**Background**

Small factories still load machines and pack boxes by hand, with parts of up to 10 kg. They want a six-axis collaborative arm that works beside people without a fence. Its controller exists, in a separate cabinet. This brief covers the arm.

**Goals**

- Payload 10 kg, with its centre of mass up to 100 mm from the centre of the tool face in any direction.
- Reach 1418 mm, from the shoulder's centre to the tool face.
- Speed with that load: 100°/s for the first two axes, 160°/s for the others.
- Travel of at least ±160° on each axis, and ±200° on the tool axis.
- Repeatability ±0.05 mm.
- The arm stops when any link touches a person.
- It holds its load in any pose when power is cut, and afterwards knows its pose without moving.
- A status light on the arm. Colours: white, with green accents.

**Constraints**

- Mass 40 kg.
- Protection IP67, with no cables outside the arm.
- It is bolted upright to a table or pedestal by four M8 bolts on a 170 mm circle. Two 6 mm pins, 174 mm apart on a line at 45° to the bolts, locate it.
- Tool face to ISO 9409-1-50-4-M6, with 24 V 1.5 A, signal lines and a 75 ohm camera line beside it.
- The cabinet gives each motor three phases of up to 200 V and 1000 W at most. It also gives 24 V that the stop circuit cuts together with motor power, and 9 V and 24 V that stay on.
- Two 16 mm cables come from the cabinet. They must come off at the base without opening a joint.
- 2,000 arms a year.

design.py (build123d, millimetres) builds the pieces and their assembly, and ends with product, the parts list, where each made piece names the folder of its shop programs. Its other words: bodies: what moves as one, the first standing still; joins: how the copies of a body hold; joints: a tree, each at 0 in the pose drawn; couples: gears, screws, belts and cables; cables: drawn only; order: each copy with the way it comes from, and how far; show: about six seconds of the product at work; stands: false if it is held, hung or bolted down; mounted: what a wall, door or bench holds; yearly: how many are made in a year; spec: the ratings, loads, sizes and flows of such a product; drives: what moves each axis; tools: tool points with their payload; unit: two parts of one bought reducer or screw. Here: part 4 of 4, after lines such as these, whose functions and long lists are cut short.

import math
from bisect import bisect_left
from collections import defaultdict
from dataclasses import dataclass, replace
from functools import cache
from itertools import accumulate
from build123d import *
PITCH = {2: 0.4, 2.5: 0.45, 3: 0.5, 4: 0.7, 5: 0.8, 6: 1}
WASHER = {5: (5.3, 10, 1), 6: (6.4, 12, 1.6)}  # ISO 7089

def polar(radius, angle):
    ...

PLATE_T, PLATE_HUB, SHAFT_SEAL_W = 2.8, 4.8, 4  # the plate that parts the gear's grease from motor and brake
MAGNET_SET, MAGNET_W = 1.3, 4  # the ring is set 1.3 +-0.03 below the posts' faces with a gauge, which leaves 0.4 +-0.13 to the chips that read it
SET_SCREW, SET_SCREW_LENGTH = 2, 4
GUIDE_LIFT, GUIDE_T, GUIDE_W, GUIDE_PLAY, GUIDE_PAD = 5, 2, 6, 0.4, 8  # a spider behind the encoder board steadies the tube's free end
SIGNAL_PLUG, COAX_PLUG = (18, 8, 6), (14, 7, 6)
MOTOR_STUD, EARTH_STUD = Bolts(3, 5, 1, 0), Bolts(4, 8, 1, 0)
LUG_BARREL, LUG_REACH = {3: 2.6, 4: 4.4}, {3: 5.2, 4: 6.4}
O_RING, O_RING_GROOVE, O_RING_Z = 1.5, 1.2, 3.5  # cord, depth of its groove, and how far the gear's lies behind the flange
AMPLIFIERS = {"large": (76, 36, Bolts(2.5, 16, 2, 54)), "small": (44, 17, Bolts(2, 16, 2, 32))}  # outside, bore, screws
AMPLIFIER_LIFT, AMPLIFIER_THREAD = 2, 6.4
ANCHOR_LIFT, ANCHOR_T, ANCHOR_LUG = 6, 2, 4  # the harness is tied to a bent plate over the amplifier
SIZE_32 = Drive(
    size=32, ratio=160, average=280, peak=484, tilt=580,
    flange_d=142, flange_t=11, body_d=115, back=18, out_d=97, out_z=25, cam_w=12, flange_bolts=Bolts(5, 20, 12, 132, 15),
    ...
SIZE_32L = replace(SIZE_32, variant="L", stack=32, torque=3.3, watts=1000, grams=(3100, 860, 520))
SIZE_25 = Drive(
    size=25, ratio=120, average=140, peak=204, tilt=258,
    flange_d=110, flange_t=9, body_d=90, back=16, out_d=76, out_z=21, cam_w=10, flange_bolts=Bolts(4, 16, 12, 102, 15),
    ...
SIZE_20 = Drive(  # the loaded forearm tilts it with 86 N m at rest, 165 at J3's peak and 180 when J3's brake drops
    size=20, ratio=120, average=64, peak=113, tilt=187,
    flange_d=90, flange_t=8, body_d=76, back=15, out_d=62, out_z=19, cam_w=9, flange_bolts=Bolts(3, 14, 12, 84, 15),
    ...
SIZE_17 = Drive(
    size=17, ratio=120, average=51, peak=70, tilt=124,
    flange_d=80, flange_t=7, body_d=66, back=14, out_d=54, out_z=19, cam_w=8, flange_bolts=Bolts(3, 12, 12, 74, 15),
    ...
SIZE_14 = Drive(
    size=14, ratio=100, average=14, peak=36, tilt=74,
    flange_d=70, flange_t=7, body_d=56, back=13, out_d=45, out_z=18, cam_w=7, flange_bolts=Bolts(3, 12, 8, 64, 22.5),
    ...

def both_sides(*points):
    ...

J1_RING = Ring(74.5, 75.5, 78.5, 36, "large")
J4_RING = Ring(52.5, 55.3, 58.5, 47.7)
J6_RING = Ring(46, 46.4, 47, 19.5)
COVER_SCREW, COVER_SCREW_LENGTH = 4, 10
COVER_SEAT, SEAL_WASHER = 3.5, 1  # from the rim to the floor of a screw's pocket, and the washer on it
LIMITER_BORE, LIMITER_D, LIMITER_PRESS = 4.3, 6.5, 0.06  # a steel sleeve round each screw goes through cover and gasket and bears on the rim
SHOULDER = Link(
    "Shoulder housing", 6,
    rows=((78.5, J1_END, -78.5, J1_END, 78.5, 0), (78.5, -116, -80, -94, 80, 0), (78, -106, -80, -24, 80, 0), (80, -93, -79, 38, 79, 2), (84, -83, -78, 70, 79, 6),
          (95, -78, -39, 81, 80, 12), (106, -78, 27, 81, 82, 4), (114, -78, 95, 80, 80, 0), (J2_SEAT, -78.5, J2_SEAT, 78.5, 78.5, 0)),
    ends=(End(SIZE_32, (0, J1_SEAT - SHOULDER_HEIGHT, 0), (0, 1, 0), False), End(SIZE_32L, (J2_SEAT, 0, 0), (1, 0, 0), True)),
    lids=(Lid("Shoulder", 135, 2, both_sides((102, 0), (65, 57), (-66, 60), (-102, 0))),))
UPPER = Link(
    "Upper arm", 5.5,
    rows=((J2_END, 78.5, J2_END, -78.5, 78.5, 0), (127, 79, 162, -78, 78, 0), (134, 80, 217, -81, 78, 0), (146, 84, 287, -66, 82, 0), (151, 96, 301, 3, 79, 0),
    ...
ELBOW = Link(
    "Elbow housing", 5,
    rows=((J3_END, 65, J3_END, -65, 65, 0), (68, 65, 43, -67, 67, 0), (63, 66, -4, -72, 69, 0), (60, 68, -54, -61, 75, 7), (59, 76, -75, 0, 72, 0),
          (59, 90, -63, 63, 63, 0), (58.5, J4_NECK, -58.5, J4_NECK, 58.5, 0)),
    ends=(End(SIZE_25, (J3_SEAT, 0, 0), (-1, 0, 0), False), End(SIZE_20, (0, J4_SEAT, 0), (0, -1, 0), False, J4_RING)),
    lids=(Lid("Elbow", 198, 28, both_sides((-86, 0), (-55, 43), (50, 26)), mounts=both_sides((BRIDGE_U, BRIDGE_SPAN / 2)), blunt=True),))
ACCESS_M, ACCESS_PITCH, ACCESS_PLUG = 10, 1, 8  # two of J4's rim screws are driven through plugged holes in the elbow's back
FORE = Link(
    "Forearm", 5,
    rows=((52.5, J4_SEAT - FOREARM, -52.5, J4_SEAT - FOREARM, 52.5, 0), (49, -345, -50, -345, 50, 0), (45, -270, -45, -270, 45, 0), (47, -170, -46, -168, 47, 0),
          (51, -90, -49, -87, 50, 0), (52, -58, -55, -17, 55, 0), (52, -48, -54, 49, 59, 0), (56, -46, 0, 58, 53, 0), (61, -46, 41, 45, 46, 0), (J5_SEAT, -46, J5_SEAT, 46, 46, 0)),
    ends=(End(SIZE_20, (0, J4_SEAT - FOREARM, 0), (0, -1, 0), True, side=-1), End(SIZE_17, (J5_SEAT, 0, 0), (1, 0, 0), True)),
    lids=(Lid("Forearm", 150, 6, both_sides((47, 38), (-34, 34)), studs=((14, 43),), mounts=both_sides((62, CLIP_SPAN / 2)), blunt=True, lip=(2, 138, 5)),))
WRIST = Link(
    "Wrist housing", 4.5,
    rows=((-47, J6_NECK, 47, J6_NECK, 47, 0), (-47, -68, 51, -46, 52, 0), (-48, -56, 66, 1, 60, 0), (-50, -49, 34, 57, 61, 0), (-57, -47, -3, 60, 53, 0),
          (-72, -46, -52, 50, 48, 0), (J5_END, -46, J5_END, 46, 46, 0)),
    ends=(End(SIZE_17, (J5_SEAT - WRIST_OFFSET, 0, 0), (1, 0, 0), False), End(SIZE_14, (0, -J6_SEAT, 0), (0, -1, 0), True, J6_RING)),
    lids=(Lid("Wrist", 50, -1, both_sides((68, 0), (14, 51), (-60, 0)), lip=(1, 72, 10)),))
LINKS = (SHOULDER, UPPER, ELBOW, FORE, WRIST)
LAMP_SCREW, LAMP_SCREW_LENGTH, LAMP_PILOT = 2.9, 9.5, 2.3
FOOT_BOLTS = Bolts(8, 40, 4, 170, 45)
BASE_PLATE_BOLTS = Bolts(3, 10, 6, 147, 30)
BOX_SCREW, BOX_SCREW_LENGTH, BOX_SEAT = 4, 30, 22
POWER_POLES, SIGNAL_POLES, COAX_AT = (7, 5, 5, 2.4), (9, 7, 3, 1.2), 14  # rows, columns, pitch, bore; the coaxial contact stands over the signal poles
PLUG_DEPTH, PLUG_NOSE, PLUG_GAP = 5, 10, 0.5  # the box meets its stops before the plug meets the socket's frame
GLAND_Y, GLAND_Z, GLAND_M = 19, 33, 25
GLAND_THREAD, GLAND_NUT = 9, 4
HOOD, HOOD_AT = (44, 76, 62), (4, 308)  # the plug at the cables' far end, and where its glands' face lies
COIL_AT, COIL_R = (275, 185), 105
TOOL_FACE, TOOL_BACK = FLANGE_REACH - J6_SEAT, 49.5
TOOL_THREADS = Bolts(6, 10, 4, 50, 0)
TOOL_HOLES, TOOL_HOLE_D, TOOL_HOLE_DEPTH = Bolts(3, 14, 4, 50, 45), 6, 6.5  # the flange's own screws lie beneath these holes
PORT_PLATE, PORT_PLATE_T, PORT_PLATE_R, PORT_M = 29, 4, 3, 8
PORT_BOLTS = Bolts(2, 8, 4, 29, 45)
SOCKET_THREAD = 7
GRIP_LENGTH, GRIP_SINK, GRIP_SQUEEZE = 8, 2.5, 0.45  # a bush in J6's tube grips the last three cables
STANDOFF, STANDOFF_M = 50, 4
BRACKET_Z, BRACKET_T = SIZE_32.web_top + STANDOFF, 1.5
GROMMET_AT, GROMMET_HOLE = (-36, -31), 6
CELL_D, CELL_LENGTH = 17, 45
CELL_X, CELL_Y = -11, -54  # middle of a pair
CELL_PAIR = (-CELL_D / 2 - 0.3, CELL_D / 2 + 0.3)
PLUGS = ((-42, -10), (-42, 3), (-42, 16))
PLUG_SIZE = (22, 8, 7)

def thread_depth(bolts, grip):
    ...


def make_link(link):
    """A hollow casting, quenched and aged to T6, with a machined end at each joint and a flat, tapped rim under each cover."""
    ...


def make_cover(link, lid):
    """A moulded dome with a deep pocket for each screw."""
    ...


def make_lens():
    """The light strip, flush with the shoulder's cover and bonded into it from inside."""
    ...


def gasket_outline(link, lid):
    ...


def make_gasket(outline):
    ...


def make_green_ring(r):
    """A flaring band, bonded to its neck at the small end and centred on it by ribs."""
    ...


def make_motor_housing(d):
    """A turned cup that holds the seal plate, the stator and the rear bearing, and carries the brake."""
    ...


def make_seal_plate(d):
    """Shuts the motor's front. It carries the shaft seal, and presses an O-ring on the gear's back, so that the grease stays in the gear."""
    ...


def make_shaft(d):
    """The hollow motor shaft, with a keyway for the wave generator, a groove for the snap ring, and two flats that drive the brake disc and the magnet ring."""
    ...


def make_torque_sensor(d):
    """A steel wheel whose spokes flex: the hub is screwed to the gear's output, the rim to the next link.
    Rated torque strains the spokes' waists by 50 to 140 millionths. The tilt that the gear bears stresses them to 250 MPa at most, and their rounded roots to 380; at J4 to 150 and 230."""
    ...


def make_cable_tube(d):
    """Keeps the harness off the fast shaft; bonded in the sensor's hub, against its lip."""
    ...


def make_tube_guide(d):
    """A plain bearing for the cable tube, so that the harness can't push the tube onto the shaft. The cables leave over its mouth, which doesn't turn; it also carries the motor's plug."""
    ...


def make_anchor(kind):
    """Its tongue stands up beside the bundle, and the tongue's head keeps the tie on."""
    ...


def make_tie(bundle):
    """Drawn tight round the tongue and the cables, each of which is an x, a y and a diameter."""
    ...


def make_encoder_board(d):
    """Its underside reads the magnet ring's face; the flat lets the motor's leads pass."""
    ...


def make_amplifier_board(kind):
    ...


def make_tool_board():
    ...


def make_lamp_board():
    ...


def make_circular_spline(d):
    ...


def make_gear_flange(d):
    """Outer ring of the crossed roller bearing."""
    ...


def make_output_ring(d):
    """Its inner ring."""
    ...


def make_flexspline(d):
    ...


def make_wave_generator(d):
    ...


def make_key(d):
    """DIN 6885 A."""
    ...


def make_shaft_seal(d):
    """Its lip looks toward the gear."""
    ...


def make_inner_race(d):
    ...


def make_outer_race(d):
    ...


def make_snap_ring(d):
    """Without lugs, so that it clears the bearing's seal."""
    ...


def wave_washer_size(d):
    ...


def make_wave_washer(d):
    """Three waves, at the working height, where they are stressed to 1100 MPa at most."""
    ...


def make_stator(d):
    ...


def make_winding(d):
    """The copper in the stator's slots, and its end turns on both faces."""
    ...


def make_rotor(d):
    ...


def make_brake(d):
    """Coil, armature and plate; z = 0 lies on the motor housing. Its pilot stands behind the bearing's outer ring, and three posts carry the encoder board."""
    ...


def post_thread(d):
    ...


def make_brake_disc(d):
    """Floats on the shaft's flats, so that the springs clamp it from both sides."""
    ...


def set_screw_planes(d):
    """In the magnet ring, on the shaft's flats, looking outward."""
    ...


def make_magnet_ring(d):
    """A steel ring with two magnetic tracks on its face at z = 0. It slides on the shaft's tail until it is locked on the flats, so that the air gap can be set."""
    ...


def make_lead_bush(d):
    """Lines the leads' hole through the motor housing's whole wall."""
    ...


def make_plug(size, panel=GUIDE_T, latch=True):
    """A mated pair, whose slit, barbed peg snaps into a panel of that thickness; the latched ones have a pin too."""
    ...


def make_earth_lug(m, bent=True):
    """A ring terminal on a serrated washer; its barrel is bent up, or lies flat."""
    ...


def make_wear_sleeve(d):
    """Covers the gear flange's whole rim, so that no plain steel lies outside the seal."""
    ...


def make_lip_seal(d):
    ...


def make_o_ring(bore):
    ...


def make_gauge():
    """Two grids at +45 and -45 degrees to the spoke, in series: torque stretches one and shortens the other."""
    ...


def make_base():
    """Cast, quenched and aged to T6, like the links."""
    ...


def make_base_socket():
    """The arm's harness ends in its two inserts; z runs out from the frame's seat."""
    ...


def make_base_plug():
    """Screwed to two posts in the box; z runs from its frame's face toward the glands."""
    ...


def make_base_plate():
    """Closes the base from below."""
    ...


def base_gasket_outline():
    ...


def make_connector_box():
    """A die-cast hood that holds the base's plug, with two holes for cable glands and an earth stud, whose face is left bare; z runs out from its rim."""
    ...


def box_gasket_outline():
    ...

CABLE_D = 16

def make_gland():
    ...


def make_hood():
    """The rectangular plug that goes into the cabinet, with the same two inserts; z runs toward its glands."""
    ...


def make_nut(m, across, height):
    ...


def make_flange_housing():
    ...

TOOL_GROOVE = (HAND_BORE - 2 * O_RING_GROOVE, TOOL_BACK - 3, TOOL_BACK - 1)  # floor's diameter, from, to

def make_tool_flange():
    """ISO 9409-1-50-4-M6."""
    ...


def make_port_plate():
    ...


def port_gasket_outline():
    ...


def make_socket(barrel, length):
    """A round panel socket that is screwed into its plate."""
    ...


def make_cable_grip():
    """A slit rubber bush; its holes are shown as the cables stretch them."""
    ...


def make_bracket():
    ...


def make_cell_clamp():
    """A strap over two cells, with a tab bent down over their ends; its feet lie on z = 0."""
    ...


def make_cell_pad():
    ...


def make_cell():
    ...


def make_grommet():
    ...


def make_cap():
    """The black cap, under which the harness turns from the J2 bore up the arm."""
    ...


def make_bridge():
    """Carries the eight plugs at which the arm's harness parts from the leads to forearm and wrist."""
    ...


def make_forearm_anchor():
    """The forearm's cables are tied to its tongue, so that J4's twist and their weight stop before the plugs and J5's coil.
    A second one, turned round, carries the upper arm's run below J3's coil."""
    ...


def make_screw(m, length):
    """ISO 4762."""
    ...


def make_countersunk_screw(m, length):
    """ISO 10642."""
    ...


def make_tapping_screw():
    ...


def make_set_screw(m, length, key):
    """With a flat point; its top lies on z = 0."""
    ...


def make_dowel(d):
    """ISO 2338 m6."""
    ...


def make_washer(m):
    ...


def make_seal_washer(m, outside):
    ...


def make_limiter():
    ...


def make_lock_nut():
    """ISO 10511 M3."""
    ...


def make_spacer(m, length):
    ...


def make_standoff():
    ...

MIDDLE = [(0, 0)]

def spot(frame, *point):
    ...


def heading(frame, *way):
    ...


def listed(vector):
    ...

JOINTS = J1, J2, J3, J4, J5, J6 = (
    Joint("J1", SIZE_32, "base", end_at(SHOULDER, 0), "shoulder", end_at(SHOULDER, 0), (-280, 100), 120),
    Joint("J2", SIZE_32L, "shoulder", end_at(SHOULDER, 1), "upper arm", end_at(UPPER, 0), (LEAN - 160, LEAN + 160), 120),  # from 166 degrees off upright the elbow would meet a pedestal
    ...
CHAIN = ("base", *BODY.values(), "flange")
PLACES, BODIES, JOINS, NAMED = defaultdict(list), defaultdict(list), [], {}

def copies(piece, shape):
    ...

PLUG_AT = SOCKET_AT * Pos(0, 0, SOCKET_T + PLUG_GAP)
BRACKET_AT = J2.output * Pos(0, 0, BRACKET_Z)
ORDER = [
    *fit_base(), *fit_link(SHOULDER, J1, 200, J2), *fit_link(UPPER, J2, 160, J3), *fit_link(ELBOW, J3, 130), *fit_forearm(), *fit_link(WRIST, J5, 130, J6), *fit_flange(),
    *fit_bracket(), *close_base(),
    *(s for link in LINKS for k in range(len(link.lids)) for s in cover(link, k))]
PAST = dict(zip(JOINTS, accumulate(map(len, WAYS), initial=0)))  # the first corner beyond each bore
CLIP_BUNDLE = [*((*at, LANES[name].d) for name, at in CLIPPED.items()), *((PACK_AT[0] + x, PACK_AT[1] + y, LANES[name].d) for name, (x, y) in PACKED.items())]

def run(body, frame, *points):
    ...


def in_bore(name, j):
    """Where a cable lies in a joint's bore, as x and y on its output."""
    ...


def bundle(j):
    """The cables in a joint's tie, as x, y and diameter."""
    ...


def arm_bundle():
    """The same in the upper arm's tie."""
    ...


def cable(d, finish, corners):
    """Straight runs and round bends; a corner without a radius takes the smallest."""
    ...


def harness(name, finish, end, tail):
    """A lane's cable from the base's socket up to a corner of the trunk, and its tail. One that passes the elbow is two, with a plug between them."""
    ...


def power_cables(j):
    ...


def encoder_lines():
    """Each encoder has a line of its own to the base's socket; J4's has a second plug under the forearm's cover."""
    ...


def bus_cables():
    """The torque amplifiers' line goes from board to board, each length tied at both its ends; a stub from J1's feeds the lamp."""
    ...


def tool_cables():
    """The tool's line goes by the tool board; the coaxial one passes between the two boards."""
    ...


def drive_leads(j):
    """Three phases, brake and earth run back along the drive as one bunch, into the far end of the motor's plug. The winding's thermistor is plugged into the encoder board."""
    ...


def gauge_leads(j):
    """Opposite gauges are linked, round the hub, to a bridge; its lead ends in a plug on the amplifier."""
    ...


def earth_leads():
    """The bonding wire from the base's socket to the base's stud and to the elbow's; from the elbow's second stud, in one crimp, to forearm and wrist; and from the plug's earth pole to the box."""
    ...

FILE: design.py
def cell_leads():
    """Each pair of cells has its plug; from the third, a lead goes down to the base's socket, where it feeds the six encoder lines."""
    end, front, (x, first), (_, second), (_, third) = CELL_Y + CELL_LENGTH / 2, BRACKET_T + CELL_D / 2, *PLUGS
    side, top, hole = PLUG_SIZE[1] / 2, BRACKET_T + PLUG_SIZE[2], GROMMET_AT
    ways = [[(x + 5, y + side, top - 3), (x + 5, then - side, top - 3)] for y, then in ((first, second), (second, third))]
    for cell in (CELL_X + c for c in CELL_PAIR):
        ways += [[(cell, end, front), (cell, end + 3.3, front), (x, end + 3.3, top - 3), (x, first - side, top - 3)],
                 [(cell, end, -CELL_D / 2), (cell, end + 5, -CELL_D / 2), (*hole, -CELL_D / 2), (*hole, top + 5), (x, second, top + 5), (x, second, top)]]
    down = run("upper arm", BRACKET_AT, (x - 5, third, top), (x - 5, third, top + 9), (*hole, top + 9), (*hole, -28), (*in_bore("cells", J2), -28))
    return [cable(1, "red rubber", run("upper arm", BRACKET_AT, *points)) for points in ways] + harness("cells", "red rubber", PAST[J2], down[::-1])


def cabinet_cable(side):
    """One of the two thick cables: from the base's plug out through its gland, once round in a coil on the floor, and into the cabinet's plug."""
    y, r, low = side * GLAND_Y, COIL_R - side * (CABLE_D / 2 + 1), CABLE_D / 2
    coil = [("base", Vector(*COIL_AT, z) + Vector(*polar((r + wide) / math.cos(math.pi / 6), a)), 0.9 * r)
            for a, wide, z in ((-60, 34, low), (0, 12, low), (60, 0, low), (120, 0, low), (180, 0, low), (240, 0, low + 6), (300, 0, 3 * low + 4), (360, -4, 3 * low + 6), (420, -4, 3 * low + 6), (470, -4, 3 * low + 6))]
    x, turn_y, z = HOOD_AT[0] + y, HOOD_AT[1] - 99 + y, HOOD[0] / 2
    return cable(CABLE_D, "black rubber", run("base", Pos(), (PLUG_AT.position.X + PLUG_DEPTH, y, GLAND_Z), (190, y, GLAND_Z)) + coil
                 + run("base", Pos(), (110, turn_y + 10, low + 4), (x, turn_y, z), (x, HOOD_AT[1] + GLAND_THREAD, z)))


# ================================================================ what each piece is
WHITE, GREEN, DARK = "#e9e9e9", "#58a643", "#3a3a3c"


def made(material, finish, *names):
    return {name: {"folder": name.lower().replace(" ", "_"), "material": material, "finish": finish} for name in names}


def bought(what, material, finish, grams, threads=None):
    return {"bought": what, "material": material, "finish": finish, "grams": round(grams, 2), **({"threads": threads} if threads else {})}


def threads(m, points, low, high, male=False, pitch=None):
    return [{"male": male, "d": m, "pitch": pitch or PITCH[m], "from": listed((*p, low)), "to": listed((*p, high))} for p in points]


def drive_pieces(d):
    gear_grams, motor_grams, brake_grams = d.grams
    gear = f"strain wave reducer, high-torque unit {d.size} with crossed roller bearing, {d.ratio} to 1, {d.average} N m average, {d.peak} N m peak, {d.tilt} N m tilt"
    motor = f"frameless servo motor {d.stator_d} x {d.stack}, bore {d.rotor_bore}, {d.torque} N m, {d.watts} W, 200 V, with a 10 kohm thermistor in its winding under reinforced insulation"
    brake = f"slim spring-applied brake {d.brake_torque} N m, 24 V, floating disc with bore {d.brake_seat}, {d.flats:g} across flats"
    rear, hub, posts = d.housing_bolts, d.hub_bolts, d.board_bolts
    pieces = {
        "Circular spline": bought(gear, "steel", "steel", 0.3 * gear_grams, threads(rear.m, rear.points, -d.back, thread_depth(rear, d.housing_t) - d.back)),
        "Gear flange": bought(gear, "steel", "steel", 0.3 * gear_grams),
        "Output ring": bought(gear, "steel", "steel", 0.29 * gear_grams, threads(hub.m, hub.points, d.out_z, d.out_z - thread_depth(hub, d.hub_seat - d.out_z))),
        "Flexspline": bought(gear, "steel", "blackened steel", 0.02 * gear_grams),
        "Wave generator": bought(gear, "steel", "steel", 0.09 * gear_grams),
        "Brake": bought(brake, "steel", "blackened steel", 0.88 * brake_grams, threads(posts.m, posts.points, *post_thread(d))),
        "Brake disc": bought(brake, "steel", "brown plastic", 0.12 * brake_grams),
        "Magnet ring": bought(f"encoder ring {d.brake_seat} x {d.magnet_d} x {MAGNET_W}, axial nonius tracks of {d.poles[0]} and {d.poles[0] - 1} pole pairs", "steel", "blackened steel", 0.02 * (d.magnet_d ** 2 - d.brake_seat ** 2),
                              [{**threads(SET_SCREW, MIDDLE, 0, 0)[0], "from": listed(p.origin), "to": listed(p.origin + p.z_dir * (d.magnet_d - d.flats) / 2)} for p in set_screw_planes(d)]),
        "Lead bush": bought(f"insulating bush for a {d.outlet_d} mm hole", "PA6", "white plastic", 0.1),
        "Shaft seal": bought(f"shaft seal {d.track_d} x {d.shaft_seal_d} x {SHAFT_SEAL_W}, FKM", "rubber FKM", "brown rubber", d.shaft_seal_d / 12),
        "Wave washer": {**bought("wave spring washer {0:g} x {1:g} x {3}, {5:g} high when free, {6} N at {4:g}".format(*wave_washer_size(d), *d.wave), "spring steel", "blackened steel", 0.006 * (d.bearing_d ** 2 - d.wave[0] ** 2) * d.wave[1]), "flexible": True},
        "Snap ring": {**bought(f"flat snap ring for a {d.shaft_d} mm shaft, {d.snap_ring[1]} thick, without lugs", "spring steel", "blackened steel", 0.025 * math.prod(d.snap_ring)), "flexible": True},
        "Motor O-ring": {"bought": f"ORING {d.rebate_d:g}x{O_RING}"},
        "Wear sleeve": bought(f"shaft wear sleeve {d.flange_d} x {d.sleeve_d:g} x {d.flange_t}, stainless, plunge-ground", "stainless steel", "stainless steel", 0.012 * d.flange_d * d.flange_t),
        "Lip seal": bought(f"slim shaft seal {d.sleeve_d:g} x {d.seal_d} x {d.seal_w}, NBR", "rubber NBR", "black rubber", d.seal_d / 15),  # a seal maker's section, cut to this diameter
        "Gear O-ring": {"bought": f"ORING {d.body_d - 2 * O_RING_GROOVE:g}x{O_RING}"}}
    bearing = bought(f"thin section bearing {d.bearing}-2RS C3, {d.shaft_d} x {d.bearing_d} x {d.bearing_w}, radial", "steel", "steel", 0.002 * (d.bearing_d ** 2 - d.shaft_d ** 2) * d.bearing_w)
    return {**{f"{name} {d.size}": piece for name, piece in pieces.items()},
            f"Stator {d.motor}": bought(motor, "steel", "dark grey paint", 0.38 * motor_grams),
            f"Winding {d.motor}": bought(motor, "copper", "copper", 0.34 * motor_grams),
            f"Rotor {d.motor}": bought(motor, "steel", "nickel-plated", 0.28 * motor_grams),
            f"Bearing {d.bearing} inner ring": bearing, f"Bearing {d.bearing} outer ring": bearing,
            d.dowel_name: {"bought": f"ISO2338 {d.dowel_d}x{d.dowel_length}"},
            d.key_name: bought(f"parallel key DIN 6885 A {d.key[0]} x {d.key[0]} x {d.key[1]}", "steel", "steel", 0.0075 * d.key[0] ** 2 * d.key[1]),
            **made("aluminium 6061-T6", "aluminium", f"Motor housing {d.motor}", f"Seal plate {d.size}"),
            **made("steel C45", "steel", f"Motor shaft {d.motor}"),
            **made("alloy steel 42CrMo4", "steel", f"Torque sensor {d.size}"),
            **made("PA6", "white plastic", f"Cable tube {d.motor}"),
            **made("acetal (POM)", "black plastic", f"Tube guide {d.size}"),
            **made("FR4", "green", f"Encoder board {d.size}", f"Amplifier board {d.amplifier}")}


DRIVES = (SIZE_32, SIZE_32L, SIZE_25, SIZE_20, SIZE_17, SIZE_14)
CONTACTS = f"two inserts: {POWER_POLES[0] * POWER_POLES[1]} poles for 250 V 16 A, of which earth leads, and {SIGNAL_POLES[0] * SIGNAL_POLES[1]} for 50 V 2 A with a coaxial contact"
LIDS = [lid.name for link in LINKS for lid in link.lids]
WET_SCREWS = (f"Screw M{COVER_SCREW}x{COVER_SCREW_LENGTH}", f"Screw M{BOX_SCREW}x{BOX_SCREW_LENGTH}", TOOL_HOLES.name, SIZE_14.rim_bolts.name)
PIECES = {
    **made("aluminium A356", f"{DARK} paint", "Base"),
    **made("aluminium A356", f"{WHITE} paint", *(link.name for link in LINKS)),
    **made("PC-ABS", f"{WHITE} plastic", *(f"{lid} cover" for lid in LIDS)),
    **made("foam", "light grey rubber", *(f"{lid} gasket" for lid in LIDS)),
    **made("foam", "black rubber", "Base gasket", "Box gasket", "Port gasket"),
    **made("PC-ABS", f"{GREEN} plastic", "J1 ring", "J4 ring", "J6 ring"),
    **made("PC", "#a8f07c plastic", "Light strip"),
    **made("ABS", "black plastic", "Harness cap"),
    **made("aluminium A380", f"{DARK} paint", "Connector box"),
    **made("aluminium 5052-H32", "aluminium", "Base plate"),
    **made("aluminium 6061-T6", f"{DARK} anodised", "Flange housing", "Tool flange", "Port plate"),
    **made("galvanised steel DX51D", "zinc steel", "Battery bracket", "Cell clamp", "Plug bridge", "Forearm anchor", *(f"Harness anchor {kind}" for kind in AMPLIFIERS)),
    **made("FR4", "green", "Lamp board", "Tool board"),
    **{name: piece for d in DRIVES for name, piece in drive_pieces(d).items()},
    **{f"Motor plug {d.size}": bought(f"keyed, latched 6-pole panel connector with snap-in peg: three phases, earth and brake, 250 V {16 if d.large else 5} A", "PA6", "black plastic", d.plug[0] * d.plug[1] / 60)
       for d in (SIZE_32, SIZE_25, SIZE_17, SIZE_14)},
    **{f"Washer M{m}": {"bought": f"ISO7089 M{m}", "finish": "blackened steel"} for m in WASHER},  # 300 HV
    # Screws that water reaches are stainless, A4-80; the others are class 12.9. All but those of covers and earth studs go in with thread locker.
    # The covers' screws come coated with a dry PTFE thread seal, which spares the PC-ABS: the wrist cover's top hole runs into J5's pilot, and is deburred there
    **{name: {"bought": name.replace("Screw", "ISO4762"), "finish": "stainless steel" if name in WET_SCREWS else "blackened steel"} for name in PLACES if name.startswith("Screw")},
    PORT_BOLTS.name: {"bought": PORT_BOLTS.name.replace("Screw", "ISO4762"), "material": "stainless steel", "finish": "blackened steel"},
    **{f"Spacer M{m}x{lift}": bought(f"spacer sleeve {m + 0.2} x {2 * m:g} x {lift}", "brass", "brass", 0.02 * m * m * lift) for m in (2, 2.5) for lift in (AMPLIFIER_LIFT, GUIDE_LIFT, ANCHOR_LIFT)},
    **{name: {**bought("nylon tie 3.6 wide, drawn tight and cut off", "PA6", "white plastic", 0.3), "flexible": True} for name in PLACES if name.endswith(" tie")},
    "Countersunk screw": {"bought": f"ISO10642 M{BASE_PLATE_BOLTS.m}x{BASE_PLATE_BOLTS.length}"},
    "Tapping screw": {"bought": f"TAPPING {LAMP_SCREW}x{LAMP_SCREW_LENGTH}"},
    "Lock nut": {"bought": "ISO10511 M3"},
    "Set screw": {"bought": f"ISO4026 M{SET_SCREW}x{SET_SCREW_LENGTH}"},
    "Flange dowel": {"bought": f"ISO2338 {SIZE_14.dowel_d}x{SIZE_14.dowel_length}", "finish": "stainless steel"},
    "Access plug": bought(f"socket pipe plug DIN 906 M{ACCESS_M} x {ACCESS_PITCH}, stainless, with thread seal", "stainless steel", f"{WHITE} paint", 4, threads(ACCESS_M, MIDDLE, 0, -ACCESS_PLUG, True, ACCESS_PITCH)),
    "Compression limiter": bought(f"press-in compression limiter M{COVER_SCREW}, {LIMITER_D} x {COVER_SEAT}, stainless", "stainless steel", "stainless steel", 0.5),
    **{f"Earth lug M{m}": bought(f"ring terminal M{m}, bent, on a serrated washer", "copper", "nickel-plated", m / 8) for m in LUG_BARREL},
    f"Earth lug M{EARTH_STUD.m} flat": bought(f"ring terminal M{EARTH_STUD.m} on a serrated washer", "copper", "nickel-plated", 0.5),
    "Flange O-ring": {"bought": f"ORING {TOOL_GROOVE[0]:g}x{O_RING}"},
    "Standoff": bought(f"hexagon standoff M{STANDOFF_M} x {STANDOFF}, male and female", "steel", "zinc steel", 16,
                       threads(STANDOFF_M, MIDDLE, 0, -8, True) + threads(STANDOFF_M, MIDDLE, STANDOFF, STANDOFF - 9)),
    "Strain gauge": bought("foil strain gauge, half bridge of two 1000 ohm grids at +45 and -45 degrees", "polyimide", "#c8862a plastic", 0.02),
    "Cell pad": bought("self-adhesive foam pad 30 x 16 x 3", "foam", "black rubber", 0.3),
    "Cell": bought("lithium cell CR17450, 3 V, with PTC fuse, protection diode and leads", "steel", "#2f8f4e plastic", 23),
    "Grommet": bought(f"open rubber bush {GROMMET_HOLE} x 4 for {BRACKET_T} mm sheet", "rubber", "black rubber", 0.2),
    **{f"Seal washer M{m}": bought(f"bonded seal washer M{m}, stainless with a nitrile lip", "stainless steel", "stainless steel", m * m / 60) for m in (3, 4)},
    "Battery plug": bought("keyed 2-pole panel connector with snap-in peg, 30 V 2 A", "PA6", "black plastic", 1.5),
    "Encoder plug": bought("keyed, latched 8-pole panel connector with snap-in peg, 30 V 1 A", "PA6", "black plastic", 1.5),
    "Tool plug": bought("keyed, latched 10-pole panel connector with snap-in peg, 30 V 2 A; its free half is 6 x 4.5", "PA6", "black plastic", 1.5),
    "Coax plug": bought("MMCX plug and jack in a latched holder with snap-in peg, 75 ohm", "PA6", "black plastic", 1.5),
    "Cable grip": bought(f"slit sealing insert {SIZE_14.tube_bore} x {GRIP_LENGTH} for three cables", "rubber NBR", "black rubber", 0.4),
    "Base socket": bought(f"docking socket with cable clamps, {CONTACTS}", "PA6", "grey plastic", 110),
    "Base plug": bought(f"floating docking plug, {CONTACTS}", "PA6", "grey plastic", 85),
    "Cable gland": bought("slim EMC gland M25 x 1.5 with seal, 27 across flats, for 16 mm cable, IP68", "brass", "nickel-plated", 70, threads(GLAND_M, MIDDLE, 0, -GLAND_THREAD, True, 1.5)),
    "Gland nut": bought("EMC locknut M25 x 1.5, with teeth that cut through paint", "brass", "nickel-plated", 7, threads(GLAND_M, MIDDLE, 0, GLAND_NUT, pitch=1.5)),
    "Cabinet plug": bought(f"modular rectangular plug, {CONTACTS}", "aluminium", f"{DARK} paint", 260, threads(GLAND_M, both_sides((0, GLAND_Y)), 0, -GLAND_THREAD - 2, pitch=1.5)),
    "Tool socket": bought("round panel socket M8 with O-ring, 8 poles, 30 V 1.5 A, IP67", "brass", "nickel-plated", 9, threads(PORT_M, MIDDLE, 0, -SOCKET_THREAD, True, 1)),
    "Camera socket": bought("coaxial panel socket M8 with O-ring, 75 ohm, IP67", "brass", "nickel-plated", 7, threads(PORT_M, MIDDLE, 0, -SOCKET_THREAD, True, 1))}

if __name__ == "__main__":
    assembly = Compound(children=[
        *copies("Base", make_base()),  # Base
        *copies("Shoulder housing", make_link(SHOULDER)),  # Shoulder housing
        *copies("Upper arm", make_link(UPPER)),  # Upper arm
        *copies("Elbow housing", make_link(ELBOW)),  # Elbow housing
        *copies("Forearm", make_link(FORE)),  # Forearm
        *copies("Wrist housing", make_link(WRIST)),  # Wrist housing
        *copies("Shoulder cover", make_cover(SHOULDER, SHOULDER.lids[0])),  # Shoulder cover
        *copies("Arm foot cover", make_cover(UPPER, UPPER.lids[0])),  # Arm foot cover
        *copies("Arm top cover", make_cover(UPPER, UPPER.lids[1])),  # Arm top cover
        *copies("Elbow cover", make_cover(ELBOW, ELBOW.lids[0])),  # Elbow cover
        *copies("Forearm cover", make_cover(FORE, FORE.lids[0])),  # Forearm cover
        *copies("Wrist cover", make_cover(WRIST, WRIST.lids[0])),  # Wrist cover
        *copies("Shoulder gasket", make_gasket(gasket_outline(SHOULDER, SHOULDER.lids[0]))),  # Shoulder gasket
        *copies("Arm foot gasket", make_gasket(gasket_outline(UPPER, UPPER.lids[0]))),  # Arm foot gasket
        *copies("Arm top gasket", make_gasket(gasket_outline(UPPER, UPPER.lids[1]))),  # Arm top gasket
        *copies("Elbow gasket", make_gasket(gasket_outline(ELBOW, ELBOW.lids[0]))),  # Elbow gasket
        *copies("Forearm gasket", make_gasket(gasket_outline(FORE, FORE.lids[0]))),  # Forearm gasket
        *copies("Wrist gasket", make_gasket(gasket_outline(WRIST, WRIST.lids[0]))),  # Wrist gasket
        *copies("Base gasket", make_gasket(base_gasket_outline())),  # Base gasket
        *copies("Box gasket", make_gasket(box_gasket_outline())),  # Box gasket
        *copies("Port gasket", make_gasket(port_gasket_outline())),  # Port gasket
        *copies("J1 ring", make_green_ring(J1_RING)),  # J1 ring
        *copies("J4 ring", make_green_ring(J4_RING)),  # J4 ring

        *copies("J6 ring", make_green_ring(J6_RING)),  # J6 ring
        *copies("Light strip", make_lens()),  # Light strip
        *copies("Harness cap", make_cap()),  # Harness cap
        *copies("Connector box", make_connector_box()),  # Connector box
        *copies("Base plate", make_base_plate()),  # Base plate
        *copies("Flange housing", make_flange_housing()),  # Flange housing
        *copies("Tool flange", make_tool_flange()),  # Tool flange
        *copies("Port plate", make_port_plate()),  # Port plate
        *copies("Battery bracket", make_bracket()),  # Battery bracket
        *copies("Cell clamp", make_cell_clamp()),  # Cell clamp
        *copies("Harness anchor large", make_anchor("large")),  # Harness anchor large
        *copies("Harness anchor small", make_anchor("small")),  # Harness anchor small
        *copies("Plug bridge", make_bridge()),  # Plug bridge
        *copies("Forearm anchor", make_forearm_anchor()),  # Forearm anchor
        *copies("Lamp board", make_lamp_board()),  # Lamp board
        *copies("Tool board", make_tool_board()),  # Tool board
        *copies("Circular spline 32", make_circular_spline(SIZE_32)),  # Circular spline 32
        *copies("Gear flange 32", make_gear_flange(SIZE_32)),  # Gear flange 32
        *copies("Output ring 32", make_output_ring(SIZE_32)),  # Output ring 32
        *copies("Flexspline 32", make_flexspline(SIZE_32)),  # Flexspline 32
        *copies("Wave generator 32", make_wave_generator(SIZE_32)),  # Wave generator 32
        *copies("Stator 32", make_stator(SIZE_32)),  # Stator 32
        *copies("Winding 32", make_winding(SIZE_32)),  # Winding 32
        *copies("Rotor 32", make_rotor(SIZE_32)),  # Rotor 32
        *copies("Brake 32", make_brake(SIZE_32)),  # Brake 32
        *copies("Brake disc 32", make_brake_disc(SIZE_32)),  # Brake disc 32
        *copies("Magnet ring 32", make_magnet_ring(SIZE_32)),  # Magnet ring 32
        *copies("Motor plug 32", make_plug(SIZE_32.plug)),  # Motor plug 32
        *copies("Lead bush 32", make_lead_bush(SIZE_32)),  # Lead bush 32
        *copies("Shaft seal 32", make_shaft_seal(SIZE_32)),  # Shaft seal 32
        *copies("Wave washer 32", make_wave_washer(SIZE_32)),  # Wave washer 32
        *copies("Wear sleeve 32", make_wear_sleeve(SIZE_32)),  # Wear sleeve 32
        *copies("Lip seal 32", make_lip_seal(SIZE_32)),  # Lip seal 32
        *copies("Gear O-ring 32", make_o_ring(SIZE_32.body_d - 2 * O_RING_GROOVE)),  # Gear O-ring 32
        *copies("Motor O-ring 32", make_o_ring(SIZE_32.rebate_d)),  # Motor O-ring 32
        *copies("Snap ring 32", make_snap_ring(SIZE_32)),  # Snap ring 32
        *copies("Bearing 6808 inner ring", make_inner_race(SIZE_32)),  # Bearing 6808 inner ring
        *copies("Bearing 6808 outer ring", make_outer_race(SIZE_32)),  # Bearing 6808 outer ring
        *copies("Dowel 5x12", make_dowel(SIZE_32)),  # Dowel 5x12
        *copies("Motor housing 32", make_motor_housing(SIZE_32)),  # Motor housing 32
        *copies("Seal plate 32", make_seal_plate(SIZE_32)),  # Seal plate 32
        *copies("Motor shaft 32", make_shaft(SIZE_32)),  # Motor shaft 32
        *copies("Key 3x3x10", make_key(SIZE_32)),  # Key 3x3x10
        *copies("Torque sensor 32", make_torque_sensor(SIZE_32)),  # Torque sensor 32
        *copies("Cable tube 32", make_cable_tube(SIZE_32)),  # Cable tube 32
        *copies("Tube guide 32", make_tube_guide(SIZE_32)),  # Tube guide 32
        *copies("Encoder board 32", make_encoder_board(SIZE_32)),  # Encoder board 32
        *copies("Amplifier board large", make_amplifier_board("large")),  # Amplifier board large
        *copies("Stator 32L", make_stator(SIZE_32L)),  # Stator 32L
        *copies("Winding 32L", make_winding(SIZE_32L)),  # Winding 32L
        *copies("Rotor 32L", make_rotor(SIZE_32L)),  # Rotor 32L
        *copies("Motor housing 32L", make_motor_housing(SIZE_32L)),  # Motor housing 32L
        *copies("Motor shaft 32L", make_shaft(SIZE_32L)),  # Motor shaft 32L
        *copies("Cable tube 32L", make_cable_tube(SIZE_32L)),  # Cable tube 32L
        *copies("Circular spline 25", make_circular_spline(SIZE_25)),  # Circular spline 25
        *copies("Gear flange 25", make_gear_flange(SIZE_25)),  # Gear flange 25
        *copies("Output ring 25", make_output_ring(SIZE_25)),  # Output ring 25
        *copies("Flexspline 25", make_flexspline(SIZE_25)),  # Flexspline 25
        *copies("Wave generator 25", make_wave_generator(SIZE_25)),  # Wave generator 25
        *copies("Stator 25", make_stator(SIZE_25)),  # Stator 25
        *copies("Winding 25", make_winding(SIZE_25)),  # Winding 25
        *copies("Rotor 25", make_rotor(SIZE_25)),  # Rotor 25
        *copies("Brake 25", make_brake(SIZE_25)),  # Brake 25
        *copies("Brake disc 25", make_brake_disc(SIZE_25)),  # Brake disc 25
        *copies("Magnet ring 25", make_magnet_ring(SIZE_25)),  # Magnet ring 25
        *copies("Motor plug 25", make_plug(SIZE_25.plug)),  # Motor plug 25
        *copies("Lead bush 25", make_lead_bush(SIZE_25)),  # Lead bush 25
        *copies("Shaft seal 25", make_shaft_seal(SIZE_25)),  # Shaft seal 25
        *copies("Wave washer 25", make_wave_washer(SIZE_25)),  # Wave washer 25
        *copies("Wear sleeve 25", make_wear_sleeve(SIZE_25)),  # Wear sleeve 25
        *copies("Lip seal 25", make_lip_seal(SIZE_25)),  # Lip seal 25
        *copies("Gear O-ring 25", make_o_ring(SIZE_25.body_d - 2 * O_RING_GROOVE)),  # Gear O-ring 25
        *copies("Motor O-ring 25", make_o_ring(SIZE_25.rebate_d)),  # Motor O-ring 25
        *copies("Snap ring 25", make_snap_ring(SIZE_25)),  # Snap ring 25
        *copies("Bearing 6806 inner ring", make_inner_race(SIZE_25)),  # Bearing 6806 inner ring
        *copies("Bearing 6806 outer ring", make_outer_race(SIZE_25)),  # Bearing 6806 outer ring
        *copies("Dowel 4x10", make_dowel(SIZE_25)),  # Dowel 4x10
        *copies("Motor housing 25", make_motor_housing(SIZE_25)),  # Motor housing 25
        *copies("Seal plate 25", make_seal_plate(SIZE_25)),  # Seal plate 25
        *copies("Motor shaft 25", make_shaft(SIZE_25)),  # Motor shaft 25
        *copies("Key 3x3x8", make_key(SIZE_25)),  # Key 3x3x8
        *copies("Torque sensor 25", make_torque_sensor(SIZE_25)),  # Torque sensor 25
        *copies("Cable tube 25", make_cable_tube(SIZE_25)),  # Cable tube 25
        *copies("Tube guide 25", make_tube_guide(SIZE_25)),  # Tube guide 25
        *copies("Encoder board 25", make_encoder_board(SIZE_25)),  # Encoder board 25
        *copies("Circular spline 20", make_circular_spline(SIZE_20)),  # Circular spline 20
        *copies("Gear flange 20", make_gear_flange(SIZE_20)),  # Gear flange 20
        *copies("Output ring 20", make_output_ring(SIZE_20)),  # Output ring 20
        *copies("Flexspline 20", make_flexspline(SIZE_20)),  # Flexspline 20
        *copies("Wave generator 20", make_wave_generator(SIZE_20)),  # Wave generator 20
        *copies("Stator 20", make_stator(SIZE_20)),  # Stator 20
        *copies("Winding 20", make_winding(SIZE_20)),  # Winding 20
        *copies("Rotor 20", make_rotor(SIZE_20)),  # Rotor 20
        *copies("Brake 20", make_brake(SIZE_20)),  # Brake 20
        *copies("Brake disc 20", make_brake_disc(SIZE_20)),  # Brake disc 20
        *copies("Magnet ring 20", make_magnet_ring(SIZE_20)),  # Magnet ring 20
        *copies("Lead bush 20", make_lead_bush(SIZE_20)),  # Lead bush 20
        *copies("Shaft seal 20", make_shaft_seal(SIZE_20)),  # Shaft seal 20
        *copies("Wave washer 20", make_wave_washer(SIZE_20)),  # Wave washer 20
        *copies("Wear sleeve 20", make_wear_sleeve(SIZE_20)),  # Wear sleeve 20
        *copies("Lip seal 20", make_lip_seal(SIZE_20)),  # Lip seal 20
        *copies("Gear O-ring 20", make_o_ring(SIZE_20.body_d - 2 * O_RING_GROOVE)),  # Gear O-ring 20
        *copies("Motor O-ring 20", make_o_ring(SIZE_20.rebate_d)),  # Motor O-ring 20
        *copies("Snap ring 20", make_snap_ring(SIZE_20)),  # Snap ring 20
        *copies("Bearing 6805 inner ring", make_inner_race(SIZE_20)),  # Bearing 6805 inner ring
        *copies("Bearing 6805 outer ring", make_outer_race(SIZE_20)),  # Bearing 6805 outer ring
        *copies("Motor housing 20", make_motor_housing(SIZE_20)),  # Motor housing 20
        *copies("Seal plate 20", make_seal_plate(SIZE_20)),  # Seal plate 20
        *copies("Motor shaft 20", make_shaft(SIZE_20)),  # Motor shaft 20
        *copies("Torque sensor 20", make_torque_sensor(SIZE_20)),  # Torque sensor 20
        *copies("Cable tube 20", make_cable_tube(SIZE_20)),  # Cable tube 20
        *copies("Tube guide 20", make_tube_guide(SIZE_20)),  # Tube guide 20
        *copies("Encoder board 20", make_encoder_board(SIZE_20)),  # Encoder board 20
        *copies("Circular spline 17", make_circular_spline(SIZE_17)),  # Circular spline 17
        *copies("Gear flange 17", make_gear_flange(SIZE_17)),  # Gear flange 17
        *copies("Output ring 17", make_output_ring(SIZE_17)),  # Output ring 17
        *copies("Flexspline 17", make_flexspline(SIZE_17)),  # Flexspline 17
        *copies("Wave generator 17", make_wave_generator(SIZE_17)),  # Wave generator 17
        *copies("Stator 17", make_stator(SIZE_17)),  # Stator 17
        *copies("Winding 17", make_winding(SIZE_17)),  # Winding 17
        *copies("Rotor 17", make_rotor(SIZE_17)),  # Rotor 17
        *copies("Brake 17", make_brake(SIZE_17)),  # Brake 17
        *copies("Brake disc 17", make_brake_disc(SIZE_17)),  # Brake disc 17
        *copies("Magnet ring 17", make_magnet_ring(SIZE_17)),  # Magnet ring 17
        *copies("Motor plug 17", make_plug(SIZE_17.plug)),  # Motor plug 17
        *copies("Lead bush 17", make_lead_bush(SIZE_17)),  # Lead bush 17
        *copies("Shaft seal 17", make_shaft_seal(SIZE_17)),  # Shaft seal 17
        *copies("Wave washer 17", make_wave_washer(SIZE_17)),  # Wave washer 17
        *copies("Wear sleeve 17", make_wear_sleeve(SIZE_17)),  # Wear sleeve 17
        *copies("Lip seal 17", make_lip_seal(SIZE_17)),  # Lip seal 17
        *copies("Gear O-ring 17", make_o_ring(SIZE_17.body_d - 2 * O_RING_GROOVE)),  # Gear O-ring 17
        *copies("Motor O-ring 17", make_o_ring(SIZE_17.rebate_d)),  # Motor O-ring 17
        *copies("Snap ring 17", make_snap_ring(SIZE_17)),  # Snap ring 17
        *copies("Bearing 6804 inner ring", make_inner_race(SIZE_17)),  # Bearing 6804 inner ring
        *copies("Bearing 6804 outer ring", make_outer_race(SIZE_17)),  # Bearing 6804 outer ring
        *copies("Dowel 3x8", make_dowel(SIZE_14)),  # Dowel 3x8
        *copies("Motor housing 17", make_motor_housing(SIZE_17)),  # Motor housing 17
        *copies("Seal plate 17", make_seal_plate(SIZE_17)),  # Seal plate 17
        *copies("Motor shaft 17", make_shaft(SIZE_17)),  # Motor shaft 17
        *copies("Key 2x2x6", make_key(SIZE_17)),  # Key 2x2x6
        *copies("Torque sensor 17", make_torque_sensor(SIZE_17)),  # Torque sensor 17
        *copies("Cable tube 17", make_cable_tube(SIZE_17)),  # Cable tube 17
        *copies("Tube guide 17", make_tube_guide(SIZE_17)),  # Tube guide 17
        *copies("Encoder board 17", make_encoder_board(SIZE_17)),  # Encoder board 17
        *copies("Amplifier board small", make_amplifier_board("small")),  # Amplifier board small
        *copies("Circular spline 14", make_circular_spline(SIZE_14)),  # Circular spline 14
        *copies("Gear flange 14", make_gear_flange(SIZE_14)),  # Gear flange 14
        *copies("Output ring 14", make_output_ring(SIZE_14)),  # Output ring 14
        *copies("Flexspline 14", make_flexspline(SIZE_14)),  # Flexspline 14
        *copies("Wave generator 14", make_wave_generator(SIZE_14)),  # Wave generator 14
        *copies("Stator 14", make_stator(SIZE_14)),  # Stator 14
        *copies("Winding 14", make_winding(SIZE_14)),  # Winding 14
        *copies("Rotor 14", make_rotor(SIZE_14)),  # Rotor 14
        *copies("Brake 14", make_brake(SIZE_14)),  # Brake 14
        *copies("Brake disc 14", make_brake_disc(SIZE_14)),  # Brake disc 14
        *copies("Magnet ring 14", make_magnet_ring(SIZE_14)),  # Magnet ring 14
        *copies("Motor plug 14", make_plug(SIZE_14.plug)),  # Motor plug 14
        *copies("Lead bush 14", make_lead_bush(SIZE_14)),  # Lead bush 14
        *copies("Shaft seal 14", make_shaft_seal(SIZE_14)),  # Shaft seal 14
        *copies("Wave washer 14", make_wave_washer(SIZE_14)),  # Wave washer 14
        *copies("Wear sleeve 14", make_wear_sleeve(SIZE_14)),  # Wear sleeve 14
        *copies("Lip seal 14", make_lip_seal(SIZE_14)),  # Lip seal 14
        *copies("Gear O-ring 14", make_o_ring(SIZE_14.body_d - 2 * O_RING_GROOVE)),  # Gear O-ring 14
        *copies("Motor O-ring 14", make_o_ring(SIZE_14.rebate_d)),  # Motor O-ring 14
        *copies("Snap ring 14", make_snap_ring(SIZE_14)),  # Snap ring 14
        *copies("Bearing 6802 inner ring", make_inner_race(SIZE_14)),  # Bearing 6802 inner ring
        *copies("Bearing 6802 outer ring", make_outer_race(SIZE_14)),  # Bearing 6802 outer ring
        *copies("Motor housing 14", make_motor_housing(SIZE_14)),  # Motor housing 14
        *copies("Seal plate 14", make_seal_plate(SIZE_14)),  # Seal plate 14
        *copies("Motor shaft 14", make_shaft(SIZE_14)),  # Motor shaft 14
        *copies("Torque sensor 14", make_torque_sensor(SIZE_14)),  # Torque sensor 14
        *copies("Cable tube 14", make_cable_tube(SIZE_14)),  # Cable tube 14
        *copies("Tube guide 14", make_tube_guide(SIZE_14)),  # Tube guide 14
        *copies("Encoder board 14", make_encoder_board(SIZE_14)),  # Encoder board 14
        *copies("Spacer M2x2", make_spacer(2, AMPLIFIER_LIFT)),  # Spacer M2x2
        *copies("Spacer M2x5", make_spacer(2, GUIDE_LIFT)),  # Spacer M2x5
        *copies("Spacer M2x6", make_spacer(2, ANCHOR_LIFT)),  # Spacer M2x6
        *copies("Spacer M2.5x2", make_spacer(2.5, AMPLIFIER_LIFT)),  # Spacer M2.5x2
        *copies("Spacer M2.5x5", make_spacer(2.5, GUIDE_LIFT)),  # Spacer M2.5x5
        *copies("Spacer M2.5x6", make_spacer(2.5, ANCHOR_LIFT)),  # Spacer M2.5x6
        *copies("J1 tie", make_tie(bundle(J1))),  # J1 tie
        *copies("J2 tie", make_tie(bundle(J2))),  # J2 tie
        *copies("J3 tie", make_tie(bundle(J3))),  # J3 tie
        *copies("J4 tie", make_tie(bundle(J4))),  # J4 tie
        *copies("J5 tie", make_tie(bundle(J5))),  # J5 tie
        *copies("Forearm tie", make_tie(CLIP_BUNDLE)),  # Forearm tie
        *copies("Upper arm tie", make_tie(arm_bundle())),  # Upper arm tie
        *copies("Countersunk screw", make_countersunk_screw(BASE_PLATE_BOLTS.m, BASE_PLATE_BOLTS.length)),  # Countersunk screw
        *copies("Tapping screw", make_tapping_screw()),  # Tapping screw
        *copies("Lock nut", make_lock_nut()),  # Lock nut
        *copies("Set screw", make_set_screw(SET_SCREW, SET_SCREW_LENGTH, 0.9)),  # Set screw
        *copies("Access plug", make_set_screw(ACCESS_M, ACCESS_PLUG, 5)),  # Access plug
        *copies("Flange dowel", make_dowel(SIZE_14)),  # Flange dowel
        *copies("Compression limiter", make_limiter()),  # Compression limiter
        *copies("Earth lug M3", make_earth_lug(MOTOR_STUD.m)),  # Earth lug M3
        *copies("Earth lug M4", make_earth_lug(EARTH_STUD.m)),  # Earth lug M4
        *copies("Earth lug M4 flat", make_earth_lug(EARTH_STUD.m, bent=False)),  # Earth lug M4 flat
        *copies("Flange O-ring", make_o_ring(TOOL_GROOVE[0])),  # Flange O-ring
        *copies("Standoff", make_standoff()),  # Standoff
        *copies("Strain gauge", make_gauge()),  # Strain gauge
        *copies("Cell pad", make_cell_pad()),  # Cell pad
        *copies("Cell", make_cell()),  # Cell
        *copies("Grommet", make_grommet()),  # Grommet
        *copies("Seal washer M3", make_seal_washer(3, 5.7)),  # Seal washer M3
        *copies("Seal washer M4", make_seal_washer(4, 8)),  # Seal washer M4
        *copies("Washer M5", make_washer(5)),  # Washer M5
        *copies("Washer M6", make_washer(6)),  # Washer M6
        *copies("Battery plug", make_plug(PLUG_SIZE, BRACKET_T, latch=False)),  # Battery plug
        *copies("Encoder plug", make_plug(SIGNAL_PLUG)),  # Encoder plug
        *copies("Tool plug", make_plug(SIGNAL_PLUG)),  # Tool plug
        *copies("Coax plug", make_plug(COAX_PLUG)),  # Coax plug
        *copies("Base socket", make_base_socket()),  # Base socket
        *copies("Base plug", make_base_plug()),  # Base plug
        *copies("Cable grip", make_cable_grip()),  # Cable grip
        *copies("Cable gland", make_gland()),  # Cable gland
        *copies("Gland nut", make_nut(GLAND_M, 30, GLAND_NUT)),  # Gland nut
        *copies("Cabinet plug", make_hood()),  # Cabinet plug
        *copies("Tool socket", make_socket(8, 17)),  # Tool socket
        *copies("Camera socket", make_socket(6.4, 12)),  # Camera socket
        *copies("Screw M2x8", make_screw(2, 8)),  # Screw M2x8
        *copies("Screw M2x12", make_screw(2, 12)),  # Screw M2x12
        *copies("Screw M2x16", make_screw(2, 16)),  # Screw M2x16
        *copies("Screw M2.5x8", make_screw(2.5, 8)),  # Screw M2.5x8
        *copies("Screw M2.5x12", make_screw(2.5, 12)),  # Screw M2.5x12
        *copies("Screw M2.5x16", make_screw(2.5, 16)),  # Screw M2.5x16
        *copies("Screw M3x5", make_screw(3, 5)),  # Screw M3x5
        *copies("Screw M3x8", make_screw(3, 8)),  # Screw M3x8
        *copies("Screw M3x10", make_screw(3, 10)),  # Screw M3x10
        *copies("Screw M3x12", make_screw(3, 12)),  # Screw M3x12
        *copies("Screw M3x14", make_screw(3, 14)),  # Screw M3x14
        *copies("Screw M3x20", make_screw(3, 20)),  # Screw M3x20
        *copies("Screw M3x25", make_screw(3, 25)),  # Screw M3x25
        *copies("Screw M4x8", make_screw(4, 8)),  # Screw M4x8
        *copies("Screw M4x10", make_screw(4, 10)),  # Screw M4x10
        *copies("Screw M4x12", make_screw(4, 12)),  # Screw M4x12
        *copies("Screw M4x14", make_screw(4, 14)),  # Screw M4x14
        *copies("Screw M4x16", make_screw(4, 16)),  # Screw M4x16
        *copies("Screw M4x30", make_screw(4, 30)),  # Screw M4x30
        *copies("Screw M5x16", make_screw(5, 16)),  # Screw M5x16
        *copies("Screw M5x20", make_screw(5, 20)),  # Screw M5x20
        *copies("Screw M6x16", make_screw(6, 16)),  # Screw M6x16
        *copies("Screw M6x20", make_screw(6, 20)),  # Screw M6x20
    ])

product = {
    "name": "Six-axis collaborative arm, 10 kg, 1418 mm",
    "yearly": 2000,
    "pieces": PIECES,
    "bodies": dict(BODIES),
    "joins": JOINS,
    "joints": [{"name": j.name, "type": "hinge", "on": on, "moves": moves, "at": listed(j.seat.position), "axis": listed(heading(j.seat, 0, 0, 1)), "range": list(j.travel)}
               for j, on, moves in zip(JOINTS, CHAIN, CHAIN[1:])]
    + [{"name": f"{j.name} rotor", "type": "hinge", "on": j.housing, "moves": f"{j.name} rotor", "at": listed(j.seat.position), "axis": listed(heading(j.seat, 0, 0, 1))} for j in JOINTS],
    "couples": [{"follows": f"{j.name} rotor", "drive": j.name, "ratio": j.drive.ratio * (-1 if j.housing == on else 1), "between": NAMED[j.name]["gear"], "unit": True}
                for j, on in zip(JOINTS, CHAIN)],
    # Rated: the motor's torque through the gear at 65%, or what the gear bears on average if that is less. Peak: the gear's limit. With the gear's friction, each brake holds three times its joint's load.
    "drives": [{"joint": j.name, "by": NAMED[j.name]["motor"], "rated": j.drive.rated, "peak": j.drive.peak, "speed": j.speed, "brake": True} for j in JOINTS],
    "tools": [{"on": "Tool flange-1", "at": listed(spot(J6.output, 0, 0, TOOL_FACE)), "payload_kg": 10}],
    # The cabinet feeds everything through the two thick cables and the base's plug; its stop button opens two channels, which cut the motor rail and the brake rail.
    # The power insert has 35 poles at 5 mm pitch: 18 phases, 12 for the brakes, four empty ones between them, and earth, on whose bar all earth cores meet.
    # The signal insert, 38 mm beside it, has 63 at 3 mm: 48 for the encoders, 4 for the sensor rail, 10 for the tool; and the coaxial contact.
    # Motor rail, 3 x 200 V from one servo amplifier an axis: J1 4.5 A (10 A peak), J2 6 A (10 A), J3 3.5 A (6 A), J4 1.2 A (3.5 A), J5 1 A (2.5 A), J6 0.5 A (1.5 A).
    # Brake rail, 24 V from one output an axis: J1 and J2 0.6 A, J3 0.45 A, J4 to J6 0.3 A. Both run, with earth, in the axis's orange cable to its motor plug.
    # Earth: from each motor plug to a stud on the motor's housing, which is bolted to its link on bare faces; from the motors' thick cable, at the plug, to a stud in the box and to one in the base;
    # and by a green wire of 2.5 mm2 to studs in elbow, forearm and wrist, 0.02 ohm in all.
    # Encoder rail, 9 V 0.1 A an axis, in its own purple line with a BiSS clock pair and data pair, which its servo amplifier reads 16000 times a second.
    # Each board has two reading heads, which the cabinet compares. The same line brings the cells' 6 V to a counter that follows every turn, at full speed too, while the rail is off.
    # Its eighth core reads the thermistor in the motor's winding: the servo amplifier slows the arm at 110 degrees C, and stops it at 130 or if that core is open.
    # Sensor rail, 9 V 0.4 A, with a terminated RS-485 pair, in the blue line: six torque amplifiers, and the lamp board, which drives the light strip.
    # Each amplifier has two channels, each with its own regulator, bridge of two gauges at 3.3 V, converter and controller; the cabinet stops the arm if they differ or one falls silent.
    # Tool rail, 24 V 1.5 A, with two inputs, two outputs and an RS-485 pair, in the grey cable to the tool board and its socket. The black coaxial cable is for a camera.
    "cables": [cabinet_cable(-1), cabinet_cable(1), *(c for j in JOINTS for c in power_cables(j)), *encoder_lines(), *bus_cables(), *tool_cables(),
               *(lead for j in JOINTS for lead in drive_leads(j) + gauge_leads(j)), *earth_leads(), *cell_leads()],
    "order": ORDER,
    "show": [
        {"light": True, "seconds": 0.3},
        {"move": {"J1": -50, "J2": 45, "J3": 5, "J5": -40, "J6": -60}, "seconds": 1.3},
        {"move": {"J1": -50, "J2": 62, "J3": 2, "J5": -60, "J6": -60}, "seconds": 0.7},
        {"move": {"J1": 0, "J2": 15, "J3": 25, "J4": 70, "J5": -60, "J6": 60}, "seconds": 1.3},
        {"move": {"J1": 70, "J2": 58, "J3": 8, "J4": 0, "J5": -50, "J6": 170}, "seconds": 1.5},
        {"move": {"J1": 0, "J2": 0, "J3": 0, "J5": 0, "J6": 0}, "seconds": 1.4}],
    "stands": False,
    "mounted": ["Base-1"],
    "spec": {"grams": 40000, "ip": 67, "volts": 200, "watts": 1000, "mates": [["Base-1", f"PCD {FOOT_BOLTS.circle}"], ["Tool flange-1", f"PCD {TOOL_THREADS.circle}"]]},
}
